**Kick-off: servomotor with timing pulley for belt axes**

Builders of small packaging and assembly machines ask us for a drive for short horizontal belt axes. They want a two-phase servomotor with 50 pole pairs in a 56 mm frame, delivered with its timing pulley fitted and its cable ending in a plug on a bracket.

**Duty**
- Torque: 1.2 N m up to 1,500 rpm, 1.8 N m holding.
- Belt: at least 2.2 m/s at 1,500 rpm and 100 N when holding.
- Shaft load: 230 N across the shaft at the belt, 80 N along it. Bearings must last 15,000 h at that load and 1,500 rpm.
- The machine reads position on the driven axis. Nothing needs holding with the power off.

**What it meets**
- A 4 mm plate with the NEMA 23 pattern: four M5 screws on a 47.14 mm square and a 38.1 mm centre hole. The motor goes in from behind, pulley and all.
- An AT5 belt, 16 mm wide, centred 16 mm (±0.5) in front of the mounting face.
- An amplifier that gives up to 60 V DC and 6.5 A RMS a phase.
- The machine's six-pole socket, 5.08 mm pitch, which comes from behind, above the motor. A hand may pull on it with 100 N.

**Room and mass**
- At most 120 mm behind the mounting face, plug included.
- Cable included, at most 85 mm above the shaft's axis and 35 mm to either side.
- At most 1.4 kg.

**Environment and service**
- Indoor air up to 40 °C, dry dust, IP40.
- A damaged cable must be changed without opening the motor.

**Business**
- 5,000 a year.
- Works cost of at most 110 euros, with tooling spread over three years.

Processes and suppliers are open.

**Design reasoning**

**From belt to shaft**

I start at the belt, because it fixes the pulley. At 1,500 rpm the shaft turns 25 times a second, so 2.2 m/s needs 88 mm of belt a turn, or 18 teeth of 5 mm. Holding 100 N with 1.8 N m allows a pitch radius of 18 mm, or 22 teeth. I take 20: 100 mm a turn, 2.5 m/s, and 1.8 / 0.0159 = 113 N. The plate's hole also argues against a larger pulley. With 20 teeth, flanges of 35.8 mm pass the 38.1 mm hole with 1.15 mm a side.

The 230 N acts 15.9 mm in front of the mounting face. With bearing centres at 5.5 and 67.5 mm behind that face, the front bearing carries 230 x 83.4 / 62 = 309 N and the rear one 79 N. Thrust and preload raise the front bearing's equivalent load to about 370 N. A 608, rated at about 3.3 kN, would last (3,300 / 370)³ = 710 million turns, or 7,900 h. A 6000, at about 4.6 kN, gives 21,000 h. So the front gets a 6000 and the rear a 608.

**A hundred poles on a 32 mm rotor**

Fifty pole pairs could be surface magnets, but on this rotor each would be 1 mm wide, and there would be a hundred to place. Instead I use toothed steel cups with ring magnets between them, magnetised along the axis: 50 teeth make 50 pole pairs.

Two cups and one magnet would be the cheapest rotor. With 21 mm of toothed length, however, 1.8 N m needs 54 kPa of shear at the gap, which is more than I trust. Four cups of 10.5 mm halve that: 1,800 / (2π x 15.9² x 42) = 0.027 N/mm². Longer cups on one magnet don't help, since its 610 mm² would have to feed twice the teeth. So there are two magnets of 30 x 11.1 x 2.5 mm, and the cups lie north, south, south, north.

South cups must stand half a tooth off north cups. Two tooth patterns would do it, but the cost target favours one. Each sheet has a key a quarter pitch from a tooth, and turning a cup over gives the 3.6 degrees. One keyway in the shaft aligns all four. The shaft is 303 stainless, which doesn't short the magnets.

The stator has eight poles of five teeth at the rotor's pitch. Poles 45 degrees apart are 6.25 tooth pitches apart, and that quarter pitch separates the phases. At 1,500 rpm the field alternates at 25 x 50 = 1,250 Hz, so stator and cups are stacks of 0.5 mm M400-50A sheet. With over 500,000 stator sheets a year, progressive dies are the obvious process. Half-sheared dimples lock the sheets together without welding.

**Keeping 0.075 mm open**

The torque depends on a small air gap: bore 32 mm, rotor 31.85 mm. A separate shell round the stack would stack up more fits and, at 2 mm of wall, take 4 mm from the steel. So the stack is the motor's outside, clamped between two end caps by four M3 x 70 screws that enter the rear housing by 8.6 mm. Each cap has a turned 31.98 mm spigot in the honed bore, and its bearing seat runs true to that spigot within 0.02 mm. I estimate that 0.012 mm of gap is left with every play and pull on one side. That is thin, and it must be proved on first motors.

The front bearing sits between a shoulder and a snap ring and takes the 80 N. Toward the front the shaft's collar backs its inner ring; toward the rear only the ring's press fit holds it on the shaft. The rear one slides. A wave washer, 2.8 mm free and 1.6 mm fitted, pushes it with 1.2 x 49 = 59 N, and a greased O-ring keeps its outer ring from creeping round.

The caps could be milled from bar, but the cost target decides against it. If a die costs 25,000 euros, that is under 2 euros a piece over 15,000. I cast both in A380, with 1.5 degrees of draft outside and 3.5 inside, and machine only the faces, pilot, spigots, seats and holes.

**Shaft and pulley**

The shaft's end is 8 mm. Where it starts to rise to the front journal it bends with 230 x 15.2 / 50.3 = 69 MPa. At 6.35 mm, the other common size in this frame, that doubles to 139 MPa before any notch effect. 303 endures about 240 MPa, so the 8 mm end holds even if notches double its stress. A cone clamping bush rated at 10 N m holds the pulley without a key, so the thin end stays uncut. The pulley is sawn from AT5 toothed bar, which avoids cutting teeth. Its rims are rolled over two dished steel flanges.

**Winding and heat**

Each pole carries 12 turns of 0.85 mm wire. I estimate 1.87 N m holding at 6.5 A in both phases; 11 turns would give about 1.71, which is too little. More turns cost voltage, and I already expect to use 57 of the 60 V at 1,500 rpm. Both phases at 6.5 A lose 8 x 6.5² x 0.049 = 16.6 W cold, about 22 W at 100 °C. Bolted to metal in 40 °C air, the winding should settle at 90 to 110 °C, under the 130 °C of class B. That is for holding: at 1,500 rpm iron losses come on top, and are still to be worked out.

Polyester film lines the slots, and a moulded PA6-GF30 insulator carries the end turns at each end. The rear one also guides all sixteen wire ends into a connection board. The board joins the coils in copper tracks, which saves hand-tied splices.

**A cable that can be changed**

Soldering the cable to the winding would be cheaper but breaks the service rule. So the phase cores end in a keyed plug on the board's header, and the earth core under its own screw. Both lie in a room at the back of the housing. The plug bracket is its lid.

The bracket is 2 mm zinc-plated DC01. A 100 N pull, 31.6 mm above the upper screws, bends it with 3,160 / 33 = 96 MPa on average across the screw holes. The plug sits 18.8 mm off centre, so the nearer screw takes 43.8 / 50 = 88%, and its half sees about 168 MPa. DC01 is only sure to bear 140 MPa, so the bracket needs a stronger steel, such as HC260LA. It can't be 2.5 mm thick, since the plug's catches leave room for only 2.15 mm. A 1 mm sheet would see about 380 MPa and stay bent.

The 6.5 mm cable rises from an M12 gland and loops over the motor to the plug at 20 mm radius, about three diameters. Five diameters is the usual advice for screened cable, but the same loop at that radius would stand about 90 mm above the axis, over the 85 mm allowed. This one never moves, but the bend stays open until we find a cable whose maker allows 20 mm.

**Order of assembly**

1. Lock the stack, fit liners and insulators, wind the coils, then stake and solder the board.
2. Slide cups and magnets up to the shaft's collar, bond them, press on the spacer, grind the rotor, and press on the rear bearing.
3. Stand the rotor on its shaft's rear end. Press on the front cap by the bearing's inner ring, then fit the pulley. No push passes through the balls.
4. Lower this group, unmagnetised, into stator and rear housing. With live magnets it would snap against the bore. Tighten the tie screws beside the pulley, then magnetise both rings in one pulse.
5. Fit gland, cable, bracket and plug.

The price is that any repair to the rotor needs the magnetising fixture.

**Check against the brief**

- 1.2 N m at 1,500 rpm and 1.8 N m holding: to be tested. I estimate 1.21 and 1.87, good to about 8%, so the margin could vanish. A field calculation with hot magnets must come before release.
- Belt speed: met, 2.5 m/s. Belt pull: 113 N if the holding torque is confirmed.
- Shaft load and life: the bearings' rated life is met, about 21,000 h at the front one against 15,000 h. Their grease at running temperature, the front ring's press fit under 80 N toward the rear (at its loosest 0.001 mm, so it may need bonding), and the 0.012 mm of air gap left under the belt's pull are to be tested.
- Plate and belt: met in nominal sizes. Belt centre at 15.9 mm; the pulley starts 5.4 mm from the face, clear of the 4 mm plate. Pilot and hole are both 38.1 mm, so the pilot still needs a minus tolerance.
- Amplifier: to be tested. I expect 5.1 A RMS and 57 V at 1,500 rpm.
- Socket: met in count and pitch, six poles at 5.08 mm pitch that face rearward above the motor. Its rows and key must be asked of the buyer.
- Plug pull: not met on paper until the bracket is of stronger steel; then to be tested, for the bracket's off-centre load and for the plug's catches.
- Room: met. 103.5 mm behind the face, about 74 mm above the axis and 31 mm to the side.
- Mass: met on an estimate of 1.25 kg.
- Air at 40 °C: to be tested.
- IP40: missed at the plug, whose 3.9 mm holes leave 1.1 mm round each core, enough for a 1 mm wire. It needs a hood. The rest is to be tested. The caps seat dry, and the shaft has only bearing shields.
- Cable change: met, with the bracket off and the motor closed.
- Cost: not costed. Pieces, work and tooling must be summed against the 110 euros. Cast caps, one rotor tooth pattern and a bar-stock pulley serve it, as does leaving out encoder and brake, which the duty doesn't need.

design.py (build123d, millimetres) builds the pieces and their assembly, and ends with product, the parts list, where each made piece names the folder of its shop programs. Its other words: bodies: what moves as one, the first standing still; joins: how the copies of a body hold; joints: a tree, each at 0 in the pose drawn; flexible: thin and springy; cables: drawn only; order: each copy with the way it comes from, and how far; show: about six seconds of the product at work; stands: false if it is held, hung or bolted down; mounted: what a wall, door or bench holds; set: formed after fitting; part_of: the larger machine; in_place: wound, tied or threaded where it sits; carries: the load of its use; yearly: how many are made in a year; spec: the ratings, loads, sizes and flows of such a product; drives: what moves each axis; tools: tool points with their payload; tolerances: datums, sizes and fits that matter, by piece. Part 1 of 2:

FILE: design.py
"""Two-phase servomotor with 50 pole pairs, 56 mm frame, with an AT5 timing pulley and a plug bracket."""
import math

from build123d import *


# The shaft lies along y, the mounting face is y = 0, and the pulley points to -y.
# Round pieces are built about their own z, which points to the rear once they are placed; their y points up.

# Frame
FRAME = 56.4
HALF = AXIS = FRAME / 2
MOUNT_PITCH, MOUNT_HOLE = 47.14, 5.3  # NEMA 23 flange; holes for M5 to ISO 273, fine
PILOT_D, PILOT_H = 38.1, 1.6  # NEMA 23 pilot
TIE_X, TIE_Y = 25, 15.6
LOBE_R = HALF - TIE_X
LOBE = TIE_Y + LOBE_R
RELIEF_R = 4.7
M3, M3_PITCH, M3_CLEAR, TIE_L = 3, 0.5, 3.4, 70
TIES = [(sx * TIE_X, sy * TIE_Y) for sx in (1, -1) for sy in (1, -1)]
MOUNTS = [(sx * MOUNT_PITCH / 2, sy * MOUNT_PITCH / 2) for sx in (1, -1) for sy in (1, -1)]

# Stator
SHEET, STATOR_SHEETS = 0.5, 106
STACK = SHEET * STATOR_SHEETS  # the die gauges its strip and adds or drops sheets, so that each stack is within 0.25 of its length
BORE, AIR_GAP = 32, 0.075
POLES, POLE_TEETH, ROTOR_TEETH = 8, 5, 50
POLE_PITCH, TOOTH_PITCH = 360 / POLES, 360 / ROTOR_TEETH
GAP_W, GAP_FLOOR, GAP_DEPTH = 1.2, 0.7, 1.25  # between the trapezoidal teeth of stator and rotor
SHOE_ANGLE = 15.9  # half of a pole shoe
SHOE_BACK, YOKE, NECK = 18, 24.9, 7  # from the axis to the shoe's back and to the yoke
DIMPLE_D, DIMPLE_H, DIMPLE_GRIP = 2, 0.25, 0.02  # half-sheared pegs that lock each sheet into the next
STATOR_DIMPLES = [(y, x) for x, y in TIES]
ROTOR_DIMPLE_R, ROTOR_DIMPLES = 10, 5  # ten teeth apart, so that the teeth of any two locked sheets are in line

# Bearings 6000 in front and 608 behind, with C3 clearance; seats H7, journals k5
FRONT_ID, FRONT_OD, FRONT_W, FRONT_PITCH_D = 10, 26, 8, 15.4
REAR_ID, REAR_OD, REAR_W, REAR_PITCH_D = 8, 22, 7, 12.8
RING_GAP, RING_CHAMFER, SEAT_PLAY, JOURNAL_GRIP = 0.3, 0.3, 0.01, 0.004
FRONT_SEAT, REAR_SEAT = FRONT_OD + SEAT_PLAY, REAR_OD + SEAT_PLAY
FRONT_JOURNAL, REAR_JOURNAL = FRONT_ID + JOURNAL_GRIP, REAR_ID + JOURNAL_GRIP
FRONT_OPENING, GUIDE_HOLE = 20, 6  # through the rear hole a pin holds the shaft's centre while the rotor goes in
RING_GROOVE_D, RING_GROOVE_W, RING_T = 27.2, 1.3, 1.2  # DIN 472 26 x 1.2
O_RING_BORE, O_RING_CORD, O_GROOVE_D, O_GROOVE_W = 21.5, 1.5, 24.7, 2  # greased and squeezed 10%: the rear bearing slides, but doesn't creep round
WAVE_OD, WAVE_ID, WAVE_T, WAVES = 21.4, 16.6, 0.3, 3
WAVE_FREE, WAVE_GAP = 2.8, 1.6  # 49 N/mm, so 60 N, and 42 to 76 N over the tolerances of stack, caps and shaft
WAVE_LAND_D, WAVE_LAND_H = 16, 0.3  # the rear seat's floor is sunk inside the washer

# End caps
FRONT_L, EAR_T, EAR_R, FRONT_EDGE, FRONT_FLOOR, FRONT_FILLET = 11, 5, 4, 0.5, 2.5, 1.5
COUNTERBORE_D, COUNTERBORE_H = 6.5, 2.6
REAR_L, REAR_FLOOR = 16, 2
ROOM, ROOM_R, HUB_D = 25.8, 2.5, 33  # octagonal room for the end turns, round the bearing hub
SPIGOT_D, SPIGOT_H = BORE - 0.02, 1.6  # centres each cap in the stator's honed bore
SEAT_POSITION = 0.02  # the zone of each bearing seat's axis about its spigot's
OUTER_DRAFT, INNER_DRAFT, CAST_R, LEAD_IN = 1.5, 3.5, 1, 0.3
WIRING_W, WIRING_L, WIRING_H, WIRING_R = 26, 51, 5, 2  # wiring room behind the hub, open to the gland and the header; the bracket is its lid
PAD_W, PAD_TOP = 17, 31.5
GLAND_AT, GLAND_THREAD, GLAND_PITCH = 7.8, 12, 1.5  # M12 x 1.5 to EN 60423
EARTH_R, EARTH_ANGLE, EARTH_THREAD, EARTH_DEPTH, EARTH_SCREW_L = 14, -55, 5.5, 6.5, 6  # blind hole for the earth screw in the hub's back

# Slot liner of polyester film, class B; it stands out of the stack at both ends
LINER_T, LINER_PLAY, LINER_BEND, LINER_CUFF = 0.25, 0.02, 0.3, 0.5

# Insulators at the two ends of the stack; heights count from the stack's face
FOOT_H, ARM_H, NECK_R = 0.7, 1.5, 0.75
GUARD_OUT, GUARD_IN, GUARD_WALL, GUARD_W, GUARD_DRAFT, GUARD_R = 25.2, 17.25, 1, 9.7, 0.6, 1.6
FRONT_GUARD_H, REAR_GUARD_H = 7.3, 6.5
BLOCK, TONGUE, TONGUE_L, TONGUE_DRAFT = (23.1, 6.75), (23.5, 7.6), 2.5, 3  # inner corners of the block over each slot, and of its tongue in the slot
CLIP_W, CLIP_RIB, CLIP_REACH, CLIP_FLOOR = 0.89, 1, 0.4, 3.1  # clips that hold each coil's start and finish under their holes in the board
POST_D, POST_HEAD_D, POST_HEAD_H, POSTS = 1.5, 2.4, 0.6, 4

# Coil: 12 turns of 0.85 mm wire in three nested layers, 0.049 ohm; four in series, with board, contacts and cable, make a phase of 0.23 ohm
WIRE_D, ENAMELLED_D, WIRE_PITCH, WIRE_BEND = 0.85, 0.87, 0.9, 1.5
LAYERS = ((0, 1, 2, 3, 4, 5), (5.5, 4.5, 3.5, 2.5, 1.5), (1, 2))  # where each turn lies, in pitches from the shoe
NESTED, CROSSED, CLIMB = WIRE_PITCH * math.sqrt(3) / 2, 1.8, 0.55  # from layer to layer: in the grooves, and in front, where the layers cross
COIL_INNER, COIL_SIDE, COIL_END = 18.75, 4.25, STACK / 2 + ARM_H + WIRE_D / 2
FINISH_X, FINISH_Y, FINISH_FROM, FINISH_TO = 23.2, 8.3, 3, 4.5  # the finish crosses to its clip between these two heights
WIRE_PROUD = 0.6

# Connection board and its header
BOARD_T, BOARD_OUT, BOARD_HOLE = 1.2, 24.9, 34.8
WIRE_HOLE, PIN_HOLE, POST_HOLE = 1.1, 1.2, 1.6
HEADER_R, HEADER_ANGLE = 20.4, 260.3  # midway between the starts of two coils
HEADER_W, HEADER_L, HEADER_H, HEADER_WALL, HEADER_FLOOR = 5, 12, 4.7, 0.7, 1.2
HEADER_PITCH, HEADER_PIN, HEADER_TAIL, HEADER_PLAY = 2.5, 0.75, 1.5, 0.1
KEY_RIB_W, KEY_RIB_H, BARB_W, BARB_H, BARB_AT = 0.8, 0.7, 1.6, 0.45, 3.2
SOCKET_H, SOCKET_REACH = 3, 5.5  # the plug's head, from which the cores leave toward the axis
SOCKET_W, SOCKET_GRIP, BARREL_D, BARREL_Z = 1.3, 0.04, 2.1, HEADER_H + SOCKET_H / 2
TERMINALS = {"A+": 180, "B+": 225, "B-": 315, "A-": 270}  # the header's pins in their order, and the pole whose start each leads to
PIN_ROW = [(k - (len(TERMINALS) - 1) / 2) * HEADER_PITCH for k in range(len(TERMINALS))]

# Rotor
ROTOR_D = BORE - 2 * AIR_GAP
CUP_SHEETS = 21  # gauged like the stator's stack; with all four cups at their longest, the spacer stays on its seat and the rotor clear of the rear spigot
CUP_L = CUP_SHEETS * SHEET
ROTOR_HOLE, BOND_PLAY = 11, 0.03
CUP_SEAT = ROTOR_HOLE - BOND_PLAY  # ground; the cups slide on and are bonded
KEYWAY_W, KEYWAY_FLOOR, KEY_PLAY, KEY_TIP, KEY_R = 3, 4.4, 0.02, 4.6, 0.25  # floor and tip count from the axis
KEY_TURN = TOOTH_PITCH / 4  # from each sheet's key to a tooth, so that a cup that is turned over stands half a tooth off
MAGNET_OD, MAGNET_ID, MAGNET_T = 30, 11.1, 2.5
ROTOR_L = 4 * CUP_L + 2 * MAGNET_T
COLLAR_D, SPACER_L, SPACER_GRIP = 13.5, 2, 0.04

# Shaft
SHAFT_D, SHAFT_OUT, SHAFT_CHAMFER = 8, 20.6, 0.4  # NEMA 23 shaft
CENTRE_D, CENTRE_ANGLE = 2.6, 60
TAPER_ANGLE, TAPER_R = 30, 2  # from the output end up to the front journal
RELIEF_TOOL_R, JOURNAL_RELIEF, SEAT_LEAD, SEAT_LEAD_L = 0.5, 0.15, 0.2, 0.5  # round grooves at the shoulders, and the cups' lead-in

# Pulley AT5, 20 teeth, for a 16 mm belt: 100 mm of belt a turn
BELT_PITCH, PULLEY_TEETH, PULLEY_OD, PULLEY_L, TEETH_L = 5, 20, 30.6, 21, 17
GROOVE_DEPTH, GROOVE_FLOOR, GROOVE_ANGLE, TOOTH_R, GROOVE_TURN = 1.1, 2.7, 50, 0.4, 10  # takes the AT5 belt's tooth, 2.5 wide at its tip
BELT_PULL = 230  # N across the shaft: two strands, each tensioned to the 113 N of the peak torque
SHOULDER_D, BEAD_D = 24, 25.2
SHOULDER_L = (PULLEY_L - TEETH_L) / 2
PULLEY_BORE, PULLEY_CHAMFER = 18, 0.9
PULLEY_BORE_L, PULLEY_OPENING = 17.2, 12  # a shoulder stops the bush
FLANGE_OD, FLANGE_ID, FLANGE_T, FLANGE_FLAT_D, FLANGE_FLARE, FLANGE_BEND = 35.8, SHOULDER_D + 0.15, 1, 31.6, 18, 2

# Clamping bush 8 x 18 x 11
BUSH_L, BUSH_FLANGE, BUSH_DRAW, BUSH_SLIT = 11, 2.8, 0.7, 0.6
CONE_LARGE, CONE_SMALL, BUSH_GRIP = 10, 8.8, 0.02  # drawn tight: the cones press on shaft and bore all round
BUSH_PCD, BUSH_SCREWS, BUSH_TURN = 13.3, 3, 64
M2_5, M2_5_CLEAR = 2.5, 2.7

# Bracket and plug
BRACKET_T, BRACKET_TOP, BRACKET_R = 2, 64.8, 4
BRACKET_SCREW_L = 8  # each with a serrated lock washer under its head
PLUG_X, PLUG_UP = 18.8, 47.2
WINDOW_W, WINDOW_H, WINDOW_R = 14.4, 24.2, 0.8
PLUG_PITCH, PLUG_W, PLUG_H, PLUG_ENTRY, PLUG_BODY, PLUG_TIP = 5.08, 11, 17.2, -10, 13.3, 23.5
PLUG_OVER, SHROUD_WALL, SHROUD_GAP, CAVITY_D = 23.6, 1, 9.4, 3.9
PLUG_KEY_W, PLUG_KEY_H, PLUG_KEY_CORNER = 1.2, 1.6, 1.6  # a rib at the earth's end of the shroud and two filled corners at the other: the socket goes in one way only
CONTACT_SEAT, CONTACT_NECK, CRIMP_END = 4, 3, -4

# Gland, cable and label
GLAND_AF, GLAND_HEX, GLAND_NECK, GLAND_H, GLAND_THREAD_L, GLAND_BORE = 14, 3, 2, 14, 5, 8
SEAL_OD, SEAL_FROM, SEAL_L, SEAL_SQUEEZE = 9.6, 7.5, 5, 0.7
CABLE_D, CORE_D, SLEEVE_WALL, SCREEN_SLEEVE_D = 6.5, 1.7, 0.35, 2.4
LOOP_R = 20  # over three diameters of the cable
LOOP = [(-132, 9), (131, 86), (30, 47), (25, 40), (-16, 86)]  # bends from the gland to the jacket's end: the twist of each one's plane, and its angle
SCREEN_UP, SCREEN_IN, SCREEN_OUT = 3.2, 4, 0.5  # the screen's tube lies on top of the jacket's end, and reaches back and ahead from it
STRIPPED, CORE_LEVEL = PAD_TOP + 3, 13.3  # where the jacket ends in the gland; how deep in the housing the cores run
LUG_T, LUG_OD, LUG_REACH, LUG_BARREL_D, LUG_BARREL_L = 0.8, 6, 11, 3.3, 5  # DIN 46234 3-1
LOCK_OD, LOCK_T, EYE_D = 6, 0.7, 3.2  # serrated lock washer, as high as its teeth stand under the screw
LABEL_W, LABEL_L, LABEL_T = 31, 32, 0.1

# Places along the shaft
STATOR_Y = FRONT_L
REAR_Y = STATOR_Y + STACK
BRACKET_Y = REAR_Y + REAR_L
FRONT_BEARING_Y, REAR_BEARING_Y = 1.5, REAR_Y  # each inner ring bears on a shoulder of the shaft, whatever the cups' length
JOURNAL_Y = FRONT_BEARING_Y - 0.5
COLLAR_Y = FRONT_BEARING_Y + FRONT_W
ROTOR_Y = STATOR_Y + SPIGOT_H + 0.6
WAVE_Y = REAR_BEARING_Y + REAR_W
REAR_SEAT_DEPTH = WAVE_Y + WAVE_GAP - REAR_Y
O_RING_Y = REAR_BEARING_Y + 3
SHAFT_END = WAVE_Y + 0.5
BOARD_Y = REAR_Y + REAR_GUARD_H
EARTH_Y = BRACKET_Y - WIRING_H
GLAND_Y = REAR_Y + GLAND_AT
PULLEY_Y = -26.4
BUSH_Y = PULLEY_Y + PULLEY_BORE_L - BUSH_L
CUPS = [(ROTOR_Y, "north"), (ROTOR_Y + CUP_L + MAGNET_T, "south"), (ROTOR_Y + 2 * CUP_L + MAGNET_T, "south"), (ROTOR_Y + ROTOR_L - CUP_L, "north")]

UP = (Align.CENTER, Align.CENTER, Align.MIN)
DOWN = (Align.CENTER, Align.CENTER, Align.MAX)


def tan(angle):
    return math.tan(math.radians(angle))


def polar(radius, angle):
    return radius * math.cos(math.radians(angle)), radius * math.sin(math.radians(angle))


def turned(point, angle):
    """A point (x, y, ...) turned about z."""
    c, s = polar(1, angle)
    return (point[0] * c - point[1] * s, point[0] * s + point[1] * c, *point[2:])


def outline(corners):
    """A face inside corners (x, y) or (x, y, radius)."""
    with BuildSketch(mode=Mode.PRIVATE) as sketch:
        with BuildLine():
            Polyline([c[:2] for c in corners], close=True)
        make_face()
        for radius in sorted({c[2] for c in corners if len(c) > 2}):
            spots = [c[:2] for c in corners if c[2:] == (radius,)]
            fillet([v for v in sketch.vertices() if any(math.dist((v.X, v.Y), s) < 1e-4 for s in spots)], radius)
    face = sketch.sketch.face()
    return face if face.normal_at().Z > 0 else -face


def half_section(corners):
    """Half the section of a round piece, from corners (radius, z)."""
    return Plane.XZ * outline(corners)


def octagon(apothem, radius=None):
    corners = [polar(apothem / math.cos(math.radians(POLE_PITCH / 2)), POLE_PITCH * (k + 0.5)) for k in range(POLES)]
    return outline([(*c, radius) if radius else c for c in corners])


def drafted(face, wide, narrow, angle):
    """A prism that has this face at the height wide, and narrows by a draft toward the height narrow."""
    prism = Solid.extrude_taper(face, (0, 0, abs(narrow - wide)), angle)
    return Pos(0, 0, wide) * (prism if narrow > wide else prism.mirror(Plane.XY))


def frame_corners():
    """The motor's outline: a square, relieved behind each mounting hole."""
    quarter = [(HALF, LOBE, LOBE_R), (LOBE, LOBE, RELIEF_R), (LOBE, HALF, LOBE_R)]
    return [turned(c, 90 * k) for k in range(4) for c in quarter]


def across_slot(side):
    """Corners beside the pole on +x, followed by their mirror images beside the next pole."""
    return side + [turned((x, -y, *rest), POLE_PITCH) for x, y, *rest in reversed(side) if abs(y - x * tan(POLE_PITCH / 2)) > 1e-6]


def slot_middle(x):
    return x, x * tan(POLE_PITCH / 2)


def slot_wall(inset=0.0, *radius):
    """The wall of the winding slot from one shoe's tip round to the next, less an inset."""
    shoe, neck, yoke = SHOE_BACK + inset, NECK / 2 + inset, YOKE - inset
    return across_slot([(shoe, SHOE_BACK * tan(SHOE_ANGLE)), (shoe, neck, *radius), (yoke, neck, *radius), (*slot_middle(yoke), *radius)])


def punched_slot():
    return [polar(BORE / 2 - 1, SHOE_ANGLE), *slot_wall(), polar(BORE / 2 - 1, POLE_PITCH - SHOE_ANGLE)]


def tooth_gap(rim, way):
    """The gap on +x between two teeth; it runs from the rim outward (way 1) or inward (way -1), and starts a little clear of it."""
    clear = 0.25
    half = GAP_W / 2 + clear * (GAP_W - GAP_FLOOR) / 2 / GAP_DEPTH
    return [(rim - way * clear, -half), (rim + way * GAP_DEPTH, -GAP_FLOOR / 2), (rim + way * GAP_DEPTH, GAP_FLOOR / 2), (rim - way * clear, half)]


def stator_gap_angles():
    """Five teeth on each pole, at the rotor's pitch; from pole to pole they lie a quarter of a tooth further, 1.8 degrees."""
    return [POLE_PITCH * p + TOOTH_PITCH * (k - (POLE_TEETH - 2) / 2) for p in range(POLES) for k in range(POLE_TEETH - 1)]


# ---------------------------------------------------------------- stator

def make_stator_end_lamination(holes=True):
    """The last sheet of the stack: plain holes take the pegs of its neighbour."""
    with BuildPart() as sheet:
        with BuildSketch():
            add(outline(frame_corners()))
            with Locations(*TIES):
                Circle(M3_CLEAR / 2, mode=Mode.SUBTRACT)
            Circle(BORE / 2, mode=Mode.SUBTRACT)
            with PolarLocations(0, POLES):
                add(outline(punched_slot()), mode=Mode.SUBTRACT)
            with Locations(*[Rot(0, 0, a) for a in stator_gap_angles()]):
                add(outline(tooth_gap(BORE / 2, 1)), mode=Mode.SUBTRACT)
            if holes:
                with Locations(*STATOR_DIMPLES):
                    Circle(DIMPLE_D / 2, mode=Mode.SUBTRACT)
        extrude(amount=SHEET)
    return sheet.part


def dimpled(plain, spots):
    """A sheet with half-sheared pegs above and their pits below."""
    with BuildPart() as sheet:
        add(plain)
        with Locations(*spots):
            Cylinder((DIMPLE_D + DIMPLE_GRIP) / 2, SHEET + DIMPLE_H, align=UP)
            Cylinder(DIMPLE_D / 2, DIMPLE_H, align=UP, mode=Mode.SUBTRACT)
    return sheet.part


def make_stator_lamination():
    return dimpled(make_stator_end_lamination(holes=False), STATOR_DIMPLES)


def make_slot_liner():
    # Creased film that lies against the slot's wall
    with BuildPart() as liner:
        with BuildSketch(Plane.XY.offset(-LINER_CUFF)):
            add(outline(slot_wall(LINER_PLAY, LINER_BEND + LINER_T) + slot_wall(LINER_PLAY + LINER_T, LINER_BEND)[::-1]))
        extrude(amount=STACK + 2 * LINER_CUFF)
    return liner.part


def corner_block(corner, back):
    """A face in the slot's outer corner, from an inner corner out to the distance back."""
    return outline(across_slot([corner, (back, corner[1]), slot_middle(back)]))


def insulator_body(height):
    """An arm on each pole and two guards that keep its end turns in, parted over the liners' cuffs; tongues in the slots centre and clock it."""
    with BuildPart(mode=Mode.PRIVATE) as pole:
        with BuildSketch(Plane.YZ.offset(GUARD_IN + GUARD_WALL / 3)) as arm:
            Rectangle(NECK, ARM_H, align=(Align.CENTER, Align.MIN))
            fillet(arm.vertices().group_by(Axis.Y)[-1], NECK_R)
        extrude(amount=GUARD_OUT - GUARD_IN - 2 * GUARD_WALL / 3)
        with BuildSketch(Plane.XY.offset(FOOT_H)), Locations((GUARD_IN + GUARD_WALL / 2, 0)):
            Rectangle(GUARD_WALL, GUARD_W)
        extrude(amount=height - FOOT_H, taper=GUARD_DRAFT)
    block = drafted(corner_block(BLOCK, GUARD_OUT - GUARD_WALL / 2), FOOT_H, height, GUARD_DRAFT)
    tongue = drafted(corner_block(TONGUE, YOKE - 2 * LINER_PLAY - LINER_T), FOOT_H, -TONGUE_L, TONGUE_DRAFT)
    with BuildPart(mode=Mode.PRIVATE) as body:
        add(drafted(octagon(GUARD_OUT, GUARD_R), FOOT_H, height, GUARD_DRAFT))
        add(drafted(octagon(GUARD_OUT - GUARD_WALL + (height - FOOT_H) * tan(GUARD_DRAFT)), height, FOOT_H, GUARD_DRAFT), mode=Mode.SUBTRACT)
        with PolarLocations(0, POLES):
            for feature in (pole.part, block, tongue):
                add(feature)
    return body.part


def make_slot_insulator():
    # At the front of the stack
    return insulator_body(FRONT_GUARD_H)


def wire_clip(wire, toward, floor):
    """The room of a clip round the wire's place, open toward an angle."""
    half, mouth = CLIP_W / 2, 2 * WIRE_D
    face = outline([(mouth, -half), (mouth, half), (-half, half, half / 2), (-half, -half, half / 2)])
    return Pos(*wire) * Rot(0, 0, toward) * drafted(face, REAR_GUARD_H, floor, GUARD_DRAFT)


def post_places():
    return [turned((FINISH_X, FINISH_Y), k * 360 / POSTS) for k in range(POSTS)]


def terminal_insulator_body():
    """The rear insulator, with a clip for each end of each coil, and the board's posts up to its rear face."""
    start, finish = coil_ends()
    last_turn = coil_corners()[-3][0]
    to_last_turn = math.degrees(math.atan2(last_turn.Y - finish[1], last_turn.X - finish[0]))
    back, front, half = GUARD_IN + GUARD_WALL / 2, COIL_INNER + CLIP_REACH, CLIP_W / 2 + CLIP_RIB
    ribs = drafted(outline([(back, COIL_SIDE - half), (front, COIL_SIDE - half), (front, COIL_SIDE + half), (back, COIL_SIDE + half)]), FOOT_H, REAR_GUARD_H, GUARD_DRAFT)
    ribs -= wire_clip(start, 0, FOOT_H)
    with BuildPart(mode=Mode.PRIVATE) as body:
        add(insulator_body(REAR_GUARD_H))
        with PolarLocations(0, POLES):
            add(ribs)
            add(wire_clip(finish, to_last_turn, CLIP_FLOOR), mode=Mode.SUBTRACT)
        with Locations((0, 0, REAR_GUARD_H)), Locations(*post_places()):
            Cylinder(POST_D / 2, BOARD_T, align=UP)
    return body.part


def make_terminal_insulator():
    # At the rear of the stack; its posts are heat-staked over the board
    with BuildPart() as insulator:
        add(terminal_insulator_body())
        with Locations((0, 0, REAR_GUARD_H + BOARD_T)), Locations(*post_places()):
            Cylinder(POST_HEAD_D / 2, POST_HEAD_H, align=UP)
    return insulator.part


def coil_corners():
    """The wire's way round the pole on +x as (corner, bend radius), from its start to its finish; z = 0 is the middle of the stack.
    At the rear each turn runs straight across; in front it moves on to the next one's place."""
    def corner(layer, row, side, z):
        return (COIL_INNER + row * WIRE_PITCH, side * (COIL_SIDE + layer * NESTED), z), WIRE_BEND + layer * NESTED

    places = [(layer, row) for layer, rows in enumerate(LAYERS) for row in rows]
    tail = STACK / 2 + REAR_GUARD_H + BOARD_T + WIRE_PROUD
    corners = [corner(*places[0], 1, tail)]
    for here, there in zip(places, places[1:]):
        front, rear = -COIL_END - here[0] * CROSSED, COIL_END + there[0] * NESTED
        leaves, arrives = (CLIMB, WIRE_PITCH) if there[0] > here[0] else (0, 0)
        corners += [corner(*here, 1, front - leaves), corner(*there, -1, front - arrives)]
        if there != places[-1]:
            corners += [corner(*there, -1, rear), corner(*there, 1, rear)]
    corners.append((corner(*places[-1], -1, STACK / 2 + FINISH_FROM)[0], WIRE_BEND))
    corners += [((FINISH_X, -FINISH_Y, z), WIRE_BEND) for z in (STACK / 2 + FINISH_TO, tail)]
    return [(Vector(p), r) for p, r in corners]


def coil_bends():
    """Each bend of the wire: where it begins, its middle, where it ends, its angle and its radius."""
    corners, bends = coil_corners(), []
    for (before, _), (corner, radius), (after, _) in zip(corners, corners[1:], corners[2:]):
        into, out = (corner - before).normalized(), (after - corner).normalized()
        angle = into.get_angle(out)
        leg = radius * tan(angle / 2)
        middle = corner + (out - into).normalized() * (math.hypot(leg, radius) - radius)
        bends.append((corner - into * leg, middle, corner + out * leg, angle, radius))
    return bends


def coil_ends():
    """Where start and finish of the coil on +x pass the board."""
    corners = coil_corners()
    return [(p.X, p.Y) for p, _ in (corners[0], corners[-1])]


def make_coil():
    # Wound in place on its pole
    corners = coil_corners()
    start, finish = corners[0][0], corners[-1][0]
    with BuildPart() as coil:
        with BuildLine() as wire:
            here = start
            for begin, middle, end, _, _ in coil_bends():
                Line(here, begin)
                ThreePointArc(begin, middle, end)
                here = end
            Line(here, finish)
        with BuildSketch(Plane(start)):
            Circle(ENAMELLED_D / 2)
        sweep(path=wire.line)
    return coil.part


def header_pins():
    return [turned((HEADER_R, y), HEADER_ANGLE) for y in PIN_ROW]


def make_connection_board():
    # Joins the eight coils into two phases and leads them to the header
    with BuildPart() as board:
        with BuildSketch():
            add(octagon(BOARD_OUT, GUARD_R))
            Circle(BOARD_HOLE / 2, mode=Mode.SUBTRACT)
            with Locations(*post_places()):
                Circle(POST_HOLE / 2, mode=Mode.SUBTRACT)
            with PolarLocations(0, POLES), Locations(*coil_ends()):
                Circle(WIRE_HOLE / 2, mode=Mode.SUBTRACT)
            with Locations(*header_pins()):
                Circle(PIN_HOLE / 2, mode=Mode.SUBTRACT)
        extrude(amount=BOARD_T)
    return board.part


def header_section(play=0.0):
    """The header's mouth with its key rib, less a play."""
    with BuildSketch(mode=Mode.PRIVATE) as mouth:
        Rectangle(HEADER_W - 2 * (HEADER_WALL + play), HEADER_L - 2 * (HEADER_WALL + play))
        with Locations((HEADER_W / 2 - HEADER_WALL, HEADER_PITCH)):
            Rectangle(2 * (KEY_RIB_H + play), KEY_RIB_W + 2 * play, mode=Mode.SUBTRACT)
    return mouth.sketch


def make_header():
    # Stands on the board with +x outward; the plug's barbs catch in the windows of its end walls
    with BuildPart() as header:
        Box(HEADER_W, HEADER_L, HEADER_H, align=UP)
        extrude(Pos(0, 0, HEADER_FLOOR) * header_section(), HEADER_H, mode=Mode.SUBTRACT)
        with Locations((0, 0, BARB_AT + HEADER_PLAY)):
            Box(BARB_W + 2 * HEADER_PLAY, HEADER_L, BARB_AT + HEADER_PLAY - HEADER_FLOOR, align=DOWN, mode=Mode.SUBTRACT)
        with Locations(*[(0, y) for y in PIN_ROW]):
            Box(HEADER_PIN, HEADER_PIN, HEADER_FLOOR, align=UP, mode=Mode.SUBTRACT)
    return header.part


def make_header_pin():
    # Square, with pointed ends
    with BuildPart() as pin:
        with Locations((0, 0, -HEADER_TAIL)):
            Box(HEADER_PIN, HEADER_PIN, HEADER_TAIL + HEADER_H - LEAD_IN, align=UP)
        chamfer(pin.edges().filter_by(Plane.XY), HEADER_PIN / 4)
    return pin.part


def socket_room():
    """A socket contact's outside: its box stands over the pin, and its barrel points along -x."""
    with BuildPart(mode=Mode.PRIVATE) as room:
        with Locations((0, 0, HEADER_FLOOR)):
            Box(SOCKET_W, SOCKET_W, BARREL_Z - HEADER_FLOOR, align=UP)
        with BuildSketch(Plane.YZ.offset(-SOCKET_REACH)), Locations((0, BARREL_Z)):
            Circle(BARREL_D / 2)
        extrude(amount=SOCKET_REACH + SOCKET_W)
    return room.part


def make_socket_contact():
    # Its springy box grips the pin, and its barrel is crimped on the core
    with BuildPart() as socket:
        add(socket_room())
        Box(HEADER_PIN - SOCKET_GRIP, HEADER_PIN - SOCKET_GRIP, HEADER_H, align=UP, mode=Mode.SUBTRACT)
        with BuildSketch(Plane.YZ.offset(-SOCKET_REACH)), Locations((0, BARREL_Z)):
            Circle(CORE_D / 2)
        extrude(amount=SOCKET_REACH - SOCKET_W / 2, mode=Mode.SUBTRACT)
    return socket.part


def make_header_plug():
    # Drawn at the header's origin
    end = HEADER_L / 2 - HEADER_WALL - HEADER_PLAY
    with BuildPart() as plug:
        extrude(Pos(0, 0, HEADER_FLOOR) * header_section(HEADER_PLAY), HEADER_H - HEADER_FLOOR)
        chamfer(plug.edges().group_by(Axis.Z)[0], LEAD_IN)
        with Locations((-SOCKET_REACH, 0, HEADER_H)):
            Box(SOCKET_REACH + HEADER_W / 2, HEADER_L, SOCKET_H, align=(Align.MIN, Align.CENTER, Align.MIN))
        with BuildSketch(Plane.YZ):
            add(outline([(end, BARB_AT), (end, HEADER_FLOOR + 2 * LEAD_IN), (end + BARB_H, BARB_AT)]))
            mirror(about=Plane.YZ)
        extrude(amount=BARB_W / 2, both=True)
        room = socket_room()
        with Locations(*[(0, y) for y in PIN_ROW]):
            add(room, mode=Mode.SUBTRACT)
    return plug.part


# ---------------------------------------------------------------- end caps

def winding_room(depth, radius):
    """The ring-shaped room for the end turns, from z = 0 up to its rounded floor."""
    with BuildPart(mode=Mode.PRIVATE) as room:
        add(drafted(octagon(ROOM + tan(INNER_DRAFT), ROOM_R), -1, depth, INNER_DRAFT))
        with Locations((0, 0, -1)):
            Cone(HUB_D / 2 - tan(INNER_DRAFT), HUB_D / 2 + depth * tan(INNER_DRAFT), depth + 1, align=UP, mode=Mode.SUBTRACT)
        fillet(room.edges().group_by(Axis.Z)[-1], radius)
    return room.part


def wiring_room():
    """Cored from behind, across the hub's back; above and below the hub it opens into the winding room."""
    with BuildPart(mode=Mode.PRIVATE) as room:
        with BuildSketch(Plane.XY.offset(REAR_L - WIRING_H)):
            RectangleRounded(WIRING_W, WIRING_L, WIRING_R)
        extrude(amount=WIRING_H + 1, taper=-INNER_DRAFT)
        fillet(room.edges().group_by(Axis.Z)[0], CAST_R)
    return room.part


def front_cap_body(stock=0.0):
    """Flange and skirt of the front cap, parted at the back of the ears, with stock on both faces."""
    with BuildPart(mode=Mode.PRIVATE) as body:
        add(drafted(outline([turned((HALF, HALF, EAR_R), 90 * k) for k in range(4)]), EAR_T, -stock, OUTER_DRAFT))
        chamfer(body.edges().group_by(Axis.Z)[0], FRONT_EDGE + stock)
        add(drafted(outline(frame_corners()), EAR_T, FRONT_L + stock, OUTER_DRAFT))
        add(mirror(winding_room(FRONT_L - FRONT_FLOOR, FRONT_FILLET), Plane.XY.offset(FRONT_L / 2), mode=Mode.PRIVATE), mode=Mode.SUBTRACT)
    return body.part


def make_front_cap():
    top, seat = FRONT_L + SPIGOT_H, FRONT_SEAT / 2
    with BuildPart() as cap:
        add(front_cap_body())
        revolve(half_section([(0, 0), (PILOT_D / 2, 0), (PILOT_D / 2, LEAD_IN - PILOT_H), (PILOT_D / 2 - LEAD_IN, -PILOT_H), (0, -PILOT_H)]), Axis.Z)
        revolve(half_section([(0, FRONT_L), (SPIGOT_D / 2, FRONT_L), (SPIGOT_D / 2, top - LEAD_IN), (SPIGOT_D / 2 - LEAD_IN, top), (0, top)]), Axis.Z)
        revolve(half_section([(0, -PILOT_H), (FRONT_OPENING / 2, -PILOT_H), (FRONT_OPENING / 2, FRONT_BEARING_Y), (seat, FRONT_BEARING_Y),
                              (seat, COLLAR_Y), (RING_GROOVE_D / 2, COLLAR_Y), (RING_GROOVE_D / 2, COLLAR_Y + RING_GROOVE_W), (seat, COLLAR_Y + RING_GROOVE_W),
                              (seat, top - LEAD_IN), (seat + LEAD_IN, top), (0, top)]), Axis.Z, mode=Mode.SUBTRACT)
        with Locations(*MOUNTS):
            Cylinder(MOUNT_HOLE / 2, EAR_T, align=UP, mode=Mode.SUBTRACT)
            Cone(MOUNT_HOLE / 2 + LEAD_IN, MOUNT_HOLE / 2, LEAD_IN, align=UP, mode=Mode.SUBTRACT)
        with Locations(*TIES):
            Cylinder(M3_CLEAR / 2, FRONT_L, align=UP, mode=Mode.SUBTRACT)
        with BuildSketch(), Locations(*[(x + math.copysign(COUNTERBORE_D / 2, x), y) for x, y in TIES]):
            SlotCenterToCenter(COUNTERBORE_D, COUNTERBORE_D)  # the counterbores open to the sides
        extrude(amount=COUNTERBORE_H, mode=Mode.SUBTRACT)
    return cap.part


def rear_housing_body(stock=0.0):
    """Shell and gland pad of the rear housing, parted at its front, with stock on both faces and on the pad."""
    length = REAR_L + 2 * stock
    with BuildPart(mode=Mode.PRIVATE) as body:
        add(drafted(outline(frame_corners()), -stock, REAR_L + stock, OUTER_DRAFT))
        with BuildSketch(Plane.XY.offset(-stock)), Locations((0, PAD_TOP)):
            RectangleRounded(PAD_W, 2 * (PAD_TOP - ROOM), CAST_R)
        extrude(amount=length, taper=OUTER_DRAFT)
        split(bisect_by=Plane((0, PAD_TOP + stock, REAR_L), z_dir=(0, 1, tan(OUTER_DRAFT) if stock else 0)), keep=Keep.BOTTOM)
        add(winding_room(REAR_L - REAR_FLOOR, CAST_R), mode=Mode.SUBTRACT)
        add(wiring_room(), mode=Mode.SUBTRACT)
        with Locations((0, 0, -stock)), Locations(*TIES):  # lead-ins for the tie screws
            Cone(M3 / 2 + LEAD_IN + stock, M3 / 2 - M3_PITCH / 2, LEAD_IN + M3_PITCH / 2 + stock, align=UP, mode=Mode.SUBTRACT)
    return body.part


def sunk_floor(start):
    """Cores the middle of the rear seat's floor, from a depth on."""
    floor, radius = REAR_SEAT_DEPTH + WAVE_LAND_H, WAVE_LAND_D / 2
    return revolve(half_section([(0, start), (radius + REAR_SEAT_DEPTH - start, start), (radius - WAVE_LAND_H, floor), (0, floor)]), Axis.Z, mode=Mode.PRIVATE)


def make_rear_housing():
    seat = REAR_SEAT / 2
    with BuildPart() as housing:
        add(rear_housing_body())
        revolve(half_section([(0, 0), (SPIGOT_D / 2, 0), (SPIGOT_D / 2, LEAD_IN - SPIGOT_H), (SPIGOT_D / 2 - LEAD_IN, -SPIGOT_H), (0, -SPIGOT_H)]), Axis.Z)
        revolve(half_section([(0, -SPIGOT_H), (seat + LEAD_IN, -SPIGOT_H), (seat, LEAD_IN - SPIGOT_H), (seat, REAR_SEAT_DEPTH),
                              (GUIDE_HOLE / 2, REAR_SEAT_DEPTH), (GUIDE_HOLE / 2, REAR_L), (0, REAR_L)]), Axis.Z, mode=Mode.SUBTRACT)
        add(sunk_floor(REAR_SEAT_DEPTH), mode=Mode.SUBTRACT)
        with Locations((0, 0, O_RING_Y - REAR_Y)):
            Cylinder(O_GROOVE_D / 2, O_GROOVE_W, mode=Mode.SUBTRACT)
        with Locations(*TIES):  # the tie screws enter from the front, the bracket's screws from behind
            Cylinder(M3 / 2, REAR_L, align=UP, mode=Mode.SUBTRACT)
        with Locations((*polar(EARTH_R, EARTH_ANGLE), REAR_L - WIRING_H)):
            Cylinder(M3 / 2, EARTH_THREAD, align=DOWN, mode=Mode.SUBTRACT)
            Cylinder((M3 - M3_PITCH) / 2, EARTH_DEPTH, align=DOWN, mode=Mode.SUBTRACT)
        with Locations(Plane((0, PAD_TOP, GLAND_AT), z_dir=(0, 1, 0))):
            Cylinder(GLAND_THREAD / 2, 2 * GLAND_THREAD_L, align=DOWN, mode=Mode.SUBTRACT)
    return housing.part


# ---------------------------------------------------------------- rotor

def rotor_gap_angles():
    return [KEY_TURN + (k + 0.5) * TOOTH_PITCH for k in range(ROTOR_TEETH)]


def rotor_dimples():
    return [polar(ROTOR_DIMPLE_R, k * 360 / ROTOR_DIMPLES) for k in range(ROTOR_DIMPLES)]


def key_corners():
    """The key that each rotor sheet has in its hole, on +x."""
    half = (KEYWAY_W - KEY_PLAY) / 2
    root = math.sqrt((ROTOR_HOLE / 2) ** 2 - half ** 2)
    return [(root, -half), (KEY_TIP, -half, KEY_R), (KEY_TIP, half, KEY_R), (root, half)]


def make_rotor_end_lamination(holes=True):
    # The last sheet of a cup
    with BuildPart() as sheet:
        with BuildSketch():
            Circle(ROTOR_D / 2)
            Circle(ROTOR_HOLE / 2, mode=Mode.SUBTRACT)
            add(outline([*key_corners(), (ROTOR_HOLE, 0)]))
            with Locations(*[Rot(0, 0, a) for a in rotor_gap_angles()]):
                add(outline(tooth_gap(ROTOR_D / 2, -1)), mode=Mode.SUBTRACT)
            if holes:
                with Locations(*rotor_dimples()):
                    Circle(DIMPLE_D / 2, mode=Mode.SUBTRACT)
        extrude(amount=SHEET)
    return sheet.part


def make_rotor_lamination():
    return dimpled(make_rotor_end_lamination(holes=False), rotor_dimples())


def taper_y():
    """Where the shaft's output end begins to rise to the front journal."""
    return JOURNAL_Y - (FRONT_ID - SHAFT_D) / 2 / tan(TAPER_ANGLE)


def shoulder_relief(radius, depth, z, way):
    """Corners of a round groove in a ground diameter, which ends at a shoulder at z; the diameter lies on the side of way."""
    corners = [(radius - depth, z, RELIEF_TOOL_R), (radius - depth, z + way * 1.3 * RELIEF_TOOL_R),
               (radius, z + way * (RELIEF_TOOL_R + math.sqrt(depth * (2 * RELIEF_TOOL_R - depth))))]
    return corners[::way]


def make_shaft():
    """z = 0 lies in the mounting face. The collar stops the front bearing and the cups, the seat's end the rear bearing; both ends keep their centre holes."""
    r, front, collar, seat, rear, c = SHAFT_D / 2, FRONT_JOURNAL / 2, COLLAR_D / 2, CUP_SEAT / 2, REAR_JOURNAL / 2, SHAFT_CHAMFER
    centre = CENTRE_D / 2 / tan(CENTRE_ANGLE / 2)
    with BuildPart() as shaft:
        revolve(half_section([(0, centre - SHAFT_OUT), (CENTRE_D / 2, -SHAFT_OUT), (r - c, -SHAFT_OUT), (r, c - SHAFT_OUT), (r, taper_y(), TAPER_R), (front, JOURNAL_Y),
                              *shoulder_relief(front, JOURNAL_RELIEF, COLLAR_Y, -1), (collar, COLLAR_Y), (collar, ROTOR_Y),
                              *shoulder_relief(seat, RELIEF_TOOL_R, ROTOR_Y, 1), (seat, REAR_BEARING_Y - SEAT_LEAD_L), (seat - SEAT_LEAD, REAR_BEARING_Y),
                              *shoulder_relief(rear, JOURNAL_RELIEF, REAR_BEARING_Y, 1),
                              (rear, SHAFT_END - c), (rear - c, SHAFT_END), (CENTRE_D / 2, SHAFT_END), (0, SHAFT_END - centre)]), Axis.Z)
        with BuildSketch(Plane.YZ.offset(KEYWAY_FLOOR)), Locations((0, (ROTOR_Y + REAR_BEARING_Y) / 2)):
            SlotCenterToCenter(REAR_BEARING_Y - ROTOR_Y, KEYWAY_W, rotation=90)  # the keyway runs out at the rear shoulder
        extrude(amount=COLLAR_D, mode=Mode.SUBTRACT)
    return shaft.part


def ring(outside, inside, height, outer_chamfer=0.0, inner_chamfer=0.0):
    with BuildPart() as part:
        Cylinder(outside / 2, height, align=UP)
        Cylinder(inside / 2, height, align=UP, mode=Mode.SUBTRACT)
        for d, size in ((outside, outer_chamfer), (inside, inner_chamfer)):
            if size:
                chamfer([e for e in part.edges().filter_by(GeomType.CIRCLE) if abs(e.radius - d / 2) < 1e-6], size)
    return part.part


def make_rotor_spacer():
    # Pressed on behind the last cup, it keeps the pack against the collar
    with BuildPart() as spacer:
        add(ring(COLLAR_D, CUP_SEAT - SPACER_GRIP, SPACER_L))
        chamfer(spacer.edges().group_by(Axis.Z)[0].sort_by(SortBy.RADIUS)[0], LEAD_IN)
    return spacer.part


def make_magnet():
    # Its north face is the one at z = 0
    return ring(MAGNET_OD, MAGNET_ID, MAGNET_T)


def make_front_bearing_inner_ring():
    return ring(FRONT_PITCH_D - RING_GAP, FRONT_ID, FRONT_W, inner_chamfer=RING_CHAMFER)


def make_front_bearing_outer_ring():
    return ring(FRONT_OD, FRONT_PITCH_D + RING_GAP, FRONT_W, outer_chamfer=RING_CHAMFER)


def make_bearing_inner_ring():
    return ring(REAR_PITCH_D - RING_GAP, REAR_ID, REAR_W, inner_chamfer=RING_CHAMFER)


def make_bearing_outer_ring():
    return ring(REAR_OD, REAR_PITCH_D + RING_GAP, REAR_W, outer_chamfer=RING_CHAMFER)


def make_o_ring():
    with BuildPart() as o_ring:
        Torus((O_RING_BORE + O_RING_CORD) / 2, O_RING_CORD / 2)
    return o_ring.part


def make_snap_ring():
    with BuildPart() as snap:
        with BuildSketch():
            Circle(RING_GROOVE_D / 2)
            with Locations((0, 0.5)):
                Circle(RING_GROOVE_D / 2 - 2.3, mode=Mode.SUBTRACT)
            with PolarLocations(RING_GROOVE_D / 2 - 2.3, 2, 70, 80):
                Circle(2)
                Circle(1, mode=Mode.SUBTRACT)
            Rectangle(4, RING_GROOVE_D, align=(Align.CENTER, Align.MIN), mode=Mode.SUBTRACT)
        extrude(amount=RING_T)
    return snap.part


def make_wave_washer():
    """At its free height, which is more than its gap by the preload."""
    swing, steps = (WAVE_FREE - WAVE_T) / 2, 12 * WAVES
    with BuildPart() as washer:
        rims = [Edge.make_spline([Vector(*polar(d / 2, 360 * k / steps), swing * (1 + math.cos(math.tau * WAVES * k / steps))) for k in range(steps)], periodic=True)
                for d in (WAVE_OD, WAVE_ID)]
        add(Solid.extrude(Face.make_surface_from_curves(*rims), (0, 0, WAVE_T)))
    return washer.part


# ---------------------------------------------------------------- pulley

def pulley_teeth():
    """Corners of the AT5 section: a land and a groove for each tooth."""
    tip, root = PULLEY_OD / 2, PULLEY_OD / 2 - GROOVE_DEPTH
    mouth = GROOVE_FLOOR / 2 + GROOVE_DEPTH * tan(GROOVE_ANGLE / 2)
    rim = math.sqrt(tip ** 2 - mouth ** 2)
    groove = [(rim, -mouth, TOOTH_R), (root, -GROOVE_FLOOR / 2, TOOTH_R), (root, GROOVE_FLOOR / 2, TOOTH_R), (rim, mouth, TOOTH_R)]
    return [turned(c, (k + 0.5) * 360 / PULLEY_TEETH) for k in range(PULLEY_TEETH) for c in groove]


def pulley_body():
    """Teeth, shoulders and bore; z = 0 is the outer face."""
    with BuildPart(mode=Mode.PRIVATE) as body:
        with BuildSketch(Plane.XY.offset(SHOULDER_L)):
            add(outline(pulley_teeth()))
        extrude(amount=TEETH_L)
        Cylinder(SHOULDER_D / 2, PULLEY_L, align=UP)
        revolve(half_section([(0, 0), (PULLEY_BORE / 2 + PULLEY_CHAMFER, 0), (PULLEY_BORE / 2, PULLEY_CHAMFER), (PULLEY_BORE / 2, PULLEY_BORE_L),
                              (PULLEY_OPENING / 2, PULLEY_BORE_L), (PULLEY_OPENING / 2, PULLEY_L), (0, PULLEY_L)]), Axis.Z, mode=Mode.SUBTRACT)
    return body.part


def make_pulley():
    """Each shoulder's rim is rolled over its flange."""
    bead = SHOULDER_L - FLANGE_T
    with BuildPart() as pulley:
        add(pulley_body())
        revolve(half_section([(SHOULDER_D / 2, 0), (BEAD_D / 2, 0, bead / 2), (BEAD_D / 2, bead), (SHOULDER_D / 2, bead)]), Axis.Z)
        revolve(half_section([(SHOULDER_D / 2, PULLEY_L), (BEAD_D / 2, PULLEY_L, bead / 2), (BEAD_D / 2, PULLEY_L - bead), (SHOULDER_D / 2, PULLEY_L - bead)]), Axis.Z)
    return pulley.part


def flange_faces(inner, outer):
    """The flange's belt side and its back as corners (radius, z), from one radius to another."""
    knee = FLANGE_FLAT_D / 2
    back_knee = knee - FLANGE_T * tan(FLANGE_FLARE / 2)
    return ([(inner, 0), (knee, 0, FLANGE_BEND + FLANGE_T), (outer, (outer - knee) * tan(FLANGE_FLARE))],
            [(inner, FLANGE_T), (back_knee, FLANGE_T, FLANGE_BEND), (outer, FLANGE_T + (outer - back_knee) * tan(FLANGE_FLARE))])


def make_pulley_flange():
    belt_side, back = flange_faces(FLANGE_ID / 2, FLANGE_OD / 2)
    with BuildPart() as flange:
        revolve(half_section(belt_side + back[::-1]), Axis.Z)
    return flange.part


def make_bush_sleeve():
    """The bush's slit inner cone with its flange; screws in the two other holes, which are tapped, jack it free."""
    with BuildPart() as sleeve:
        Cylinder(PULLEY_BORE / 2 - 0.1, BUSH_FLANGE, align=UP)
        with Locations((0, 0, BUSH_FLANGE)):
            Cone(CONE_LARGE / 2, CONE_SMALL / 2, BUSH_L - BUSH_FLANGE, align=UP)
        Cylinder((SHAFT_D - BUSH_GRIP) / 2, BUSH_L, align=UP, mode=Mode.SUBTRACT)
        with PolarLocations(BUSH_PCD / 2, BUSH_SCREWS):
            Cylinder(M2_5_CLEAR / 2, BUSH_FLANGE, align=UP, mode=Mode.SUBTRACT)
        with PolarLocations(BUSH_PCD / 2, 2, 180, 240):
            Cylinder(M2_5 / 2, BUSH_FLANGE, align=UP, mode=Mode.SUBTRACT)
        with PolarLocations(PULLEY_BORE / 2, 1, 60):
            Box(PULLEY_BORE, BUSH_SLIT, BUSH_L, align=UP, mode=Mode.SUBTRACT)
    return sleeve.part

def make_bush_ring():
    # The bush's slit outer cone, which the screws draw up the sleeve
    start = BUSH_FLANGE + BUSH_DRAW
    with BuildPart() as outer:
        with Locations((0, 0, start)):
            Cylinder((PULLEY_BORE + BUSH_GRIP) / 2, BUSH_L - start, align=UP)
        chamfer(outer.edges().group_by(Axis.Z)[-1], 0.5)
        with Locations((0, 0, BUSH_FLANGE)):
            Cone(CONE_LARGE / 2, CONE_SMALL / 2, BUSH_L - BUSH_FLANGE, align=UP, mode=Mode.SUBTRACT)
        with PolarLocations(BUSH_PCD / 2, BUSH_SCREWS):
            Cylinder(M2_5 / 2, BUSH_L, align=UP, mode=Mode.SUBTRACT)
        with PolarLocations(PULLEY_BORE / 2, 1, 60):
            Box(PULLEY_BORE, BUSH_SLIT, BUSH_L, align=UP, mode=Mode.SUBTRACT)
    return outer.part


# ---------------------------------------------------------------- bracket, plug and cable

def bracket_corners():
    return [(HALF, BRACKET_TOP, BRACKET_R), (-HALF, BRACKET_TOP, BRACKET_R), *frame_corners()[6:]]


def make_bracket():
    """Closes the wiring room and carries the plug; seen from behind, the plug is on the left."""
    with BuildPart() as bracket:
        with BuildSketch():
            add(outline(bracket_corners()))
            with Locations(*TIES):
                Circle(M3_CLEAR / 2, mode=Mode.SUBTRACT)
            with Locations((-PLUG_X, PLUG_UP)):
                RectangleRounded(WINDOW_W, WINDOW_H, WINDOW_R, mode=Mode.SUBTRACT)
        extrude(amount=BRACKET_T)
    return bracket.part


def both_sides(corners, y0, y1):
    """A prism with corners (x, z), from y0 to y1, and its three mirror images."""
    with BuildPart(mode=Mode.PRIVATE) as prisms:
        extrude(Pos(0, y0, 0) * half_section(corners), y1 - y0, dir=(0, 1, 0))
        mirror(about=Plane.YZ)
        mirror(about=Plane.XZ)
    return prisms.part


def make_plug():
    """Six-pole housing on a 5.08 mm grid; z = 0 lies in the bracket's front face."""
    side, window, behind = PLUG_W / 2, WINDOW_W / 2 - 0.1, BRACKET_T + 0.15
    with BuildPart() as plug:
        with Locations((0, 0, PLUG_ENTRY)):
            Box(PLUG_W, PLUG_H, PLUG_BODY - PLUG_ENTRY, align=UP)
        with BuildSketch(Plane.XY.offset(PLUG_BODY)):  # the shroud over the pins, open at the sides for the latches
            RectangleRounded(PLUG_W, PLUG_H, 0.6)
            Rectangle(PLUG_W - 2 * SHROUD_WALL, PLUG_H - 2 * SHROUD_WALL, mode=Mode.SUBTRACT)
            Rectangle(PLUG_W, SHROUD_GAP, mode=Mode.SUBTRACT)
        extrude(amount=PLUG_TIP - PLUG_BODY)
        with BuildSketch(Plane.XY.offset(PLUG_BODY)):  # the key
            x, y = side - SHROUD_WALL, PLUG_H / 2 - SHROUD_WALL
            add(outline([(x, -y), (x, PLUG_KEY_CORNER - y), (x - PLUG_KEY_CORNER, -y)]))
            mirror(about=Plane.YZ)
            with Locations((0, y - PLUG_KEY_H / 2)):
                Rectangle(PLUG_KEY_W, PLUG_KEY_H)
        extrude(amount=PLUG_TIP - PLUG_BODY - LEAD_IN)
        add(both_sides([(0, PLUG_ENTRY - 0.4), (side, PLUG_ENTRY - 0.4), (side + 0.7, PLUG_ENTRY + 0.6), (side + 0.7, -1), (side, -1), (side, 7), (0, 7)],
                       PLUG_H / 2, PLUG_OVER / 2))  # end blocks
        chamfer(plug.edges().group_by(Axis.Z)[0].filter_by(Axis.X).filter_by(lambda e: abs(e.center().Y) > PLUG_H / 2 + 1), 0.9)
        add(both_sides([(0, PLUG_ENTRY - 1), (2.2, PLUG_ENTRY - 1), (2.2, PLUG_ENTRY + 1.2), (0, PLUG_ENTRY + 1.2)], PLUG_H / 2, PLUG_OVER), mode=Mode.SUBTRACT)
        add(both_sides([(0, PLUG_ENTRY), (1.7, PLUG_ENTRY), (1.7, -3), (0, -3)], PLUG_H / 2 + 0.3, PLUG_OVER / 2 - 1.1), mode=Mode.SUBTRACT)  # eyes for a strain relief
        add(both_sides([(2.6, -7.5), (4.6, -7.5), (4.6, -5.5), (2.6, -5.5)], PLUG_OVER / 2, PLUG_OVER / 2 + 0.6))
        add(both_sides([(side, -7), (side + 2.2, -7), (side + 2.2, -4.5), (side + 3.1, -4.5), (side + 3.1, 0), (side + 0.9, 0), (side + 0.9, -1), (side, -1)],
                       6.5, 11))  # ears that bear on the bracket
        add(both_sides([(side, -9), (side + 2.8, -9), (side + 2.8, -7), (side, -7)], 7, 8.8))
        add(both_sides([(side, 9), (side, 7.8), (window - 0.8, 7.8), (window - 0.8, 0.4), (window, 0.4), (window, behind), (window + 0.7, behind),
                        (window + 0.7, 3.5), (window - 0.9, 9)], 6.5, 10.5))  # catches behind the bracket
        add(both_sides([(side, -7), (window - 0.2, -7), (window - 0.2, 8), (side, 8)], 4.2, 5))  # guide ribs
        add(both_sides([(side, -7), (window - 0.6, -2, 3), (window - 0.6, 2), (window, 2), (window, 22.3), (window - 1, 22.3), (window - 1.7, 20.3), (window - 1, 20.3),
                        (window - 1, 9), (side, 9)], 0, 3.3))  # latches for the mating half, which sweep out of the sides
        cavity = half_section([(0, PLUG_ENTRY), (CAVITY_D / 2, PLUG_ENTRY), (CAVITY_D / 2, CONTACT_SEAT), (1.3, CONTACT_SEAT), (1.3, CONTACT_SEAT + CONTACT_NECK),
                               (1.7, CONTACT_SEAT + CONTACT_NECK), (1.7, PLUG_BODY), (0, PLUG_BODY)])
        cavity = revolve(cavity, Axis.Z, mode=Mode.PRIVATE)
        with GridLocations(PLUG_PITCH, PLUG_PITCH, 2, 3):
            add(cavity, mode=Mode.SUBTRACT)
    return plug.part


def make_contact():
    # Crimp pin; its collar and its lance hold it in the neck of the cavity
    lance, tip = CONTACT_SEAT + CONTACT_NECK + 0.05, PLUG_TIP - 1.5
    with BuildPart() as contact:
        revolve(half_section([(0, 1), (0.9, 1), (0.9, CRIMP_END), (1.25, CRIMP_END), (1.25, CONTACT_SEAT - 1.5), (1.7, CONTACT_SEAT - 1.5), (1.7, CONTACT_SEAT),
                              (1.25, CONTACT_SEAT), (1.25, lance), (1.65, lance), (1.25, lance + 3), (1.25, PLUG_BODY), (0.8, PLUG_BODY + 0.5), (0.8, tip - 0.6), (0.3, tip), (0, tip)]), Axis.Z)
    return contact.part


def hexagon_with_broken_corners(z0, z1):
    with BuildPart(mode=Mode.PRIVATE) as part:
        with BuildSketch(Plane.XY.offset(z0)):
            RegularPolygon(GLAND_AF / 2, 6, major_radius=False)
        extrude(amount=z1 - z0)
        flat, corner = GLAND_AF / 2 - 0.1, GLAND_AF / 2 + 0.8
        revolve(half_section([(0, z0), (flat, z0), (corner, z0 + 0.5), (corner, z1 - 0.5), (flat, z1), (0, z1)]), Axis.Z, mode=Mode.INTERSECT)
    return part.part


def make_gland_body():
    """z = 0 lies on the pad."""
    top = SEAL_FROM + SEAL_L / 2
    with BuildPart() as body:
        add(hexagon_with_broken_corners(0, GLAND_HEX))
        with Locations((0, 0, -GLAND_THREAD_L)):
            Cylinder(GLAND_THREAD / 2, GLAND_THREAD_L + top, align=UP)
            Cylinder(GLAND_BORE / 2, GLAND_THREAD_L + top, align=UP, mode=Mode.SUBTRACT)
        with Locations((0, 0, SEAL_FROM)):
            Cylinder(SEAL_OD / 2, top, align=UP, mode=Mode.SUBTRACT)
    return body.part


def make_gland_seal():
    """Stands higher than its room: the nut squeezes it onto the jacket."""
    return ring(SEAL_OD, CABLE_D, SEAL_L + SEAL_SQUEEZE)


def make_gland_nut():
    start = GLAND_HEX + GLAND_NECK
    with BuildPart() as nut:
        add(hexagon_with_broken_corners(start, start + 4))
        revolve(half_section([(0, start + 4), (GLAND_AF / 2 - 0.1, start + 4), (GLAND_AF / 2 - 0.1, GLAND_H, 2), (0, GLAND_H)]), Axis.Z)
        Cylinder(GLAND_THREAD / 2, SEAL_FROM + SEAL_L, align=UP, mode=Mode.SUBTRACT)
        Cylinder(CABLE_D / 2 + 0.3, GLAND_H, align=UP, mode=Mode.SUBTRACT)
    return nut.part


def make_earth_lug():
    # Ring lug; its barrel points along +x
    with BuildPart() as lug:
        with BuildSketch():
            Circle(LUG_OD / 2)
            Rectangle(LUG_REACH - LUG_BARREL_L + 0.3, 2, align=(Align.MIN, Align.CENTER))
            Circle(EYE_D / 2, mode=Mode.SUBTRACT)
        extrude(amount=LUG_T)
        with BuildSketch(Plane.YZ.offset(LUG_REACH - LUG_BARREL_L)), Locations((0, LUG_BARREL_D / 2)):
            Circle(LUG_BARREL_D / 2)
            Circle(CORE_D / 2 + 0.05, mode=Mode.SUBTRACT)
        extrude(amount=LUG_BARREL_L)
    return lug.part


def make_lock_washer():
    # Drawn without its teeth
    return ring(LOCK_OD, EYE_D, LOCK_T)


def round_bend(angle):
    """The move along a bend of the cable, which starts along z and turns toward x."""
    return Pos(LOOP_R, 0, 0) * Rot(0, angle, 0) * Pos(-LOOP_R, 0, 0)


def loop_bends():
    """Where each bend of the cable's loop begins, and its angle."""
    here, bends = Location((0, GLAND_Y, AXIS + PAD_TOP + GLAND_H)) * Rot(0, 0, -90), []
    for twist, angle in LOOP:
        bends.append((here * Rot(0, 0, twist), angle))
        here = bends[-1][0] * round_bend(angle)
    return bends


SLEEVE_START, SLEEVE_BEND = loop_bends()[-1]
JACKET_END = SLEEVE_START * round_bend(SLEEVE_BEND)


def make_sleeve():
    """Heat-shrink tube over the jacket's last bend."""
    with BuildPart() as sleeve:
        with BuildSketch():
            Circle(CABLE_D / 2 + SLEEVE_WALL)
            Circle(CABLE_D / 2, mode=Mode.SUBTRACT)
        revolve(axis=Axis((LOOP_R, 0, 0), (0, 1, 0)), revolution_arc=SLEEVE_BEND)
    return sleeve.part


def make_label():
    with BuildPart() as label:
        with BuildSketch():
            RectangleRounded(LABEL_W, LABEL_L, 1)
        extrude(amount=LABEL_T)
    return label.part


# ---------------------------------------------------------------- screws

def make_pan_screw(length):
    """ISO 7045 M3, with its cross recess."""
    with BuildPart() as screw:
        revolve(half_section([(0, -length), (M3 / 2 - 0.35, -length), (M3 / 2, 0.35 - length), (M3 / 2, 0), (2.8, 0), (2.8, 2, 1), (1, 2.4), (0, 2.4)]), Axis.Z)
        wing = extrude(half_section([(-1.6, 2.4), (-0.5, 0.7), (0.5, 0.7), (1.6, 2.4)]), 0.3, both=True, mode=Mode.PRIVATE)
        with PolarLocations(0, 2, 0, 180):
            add(wing, mode=Mode.SUBTRACT)
    return screw.part
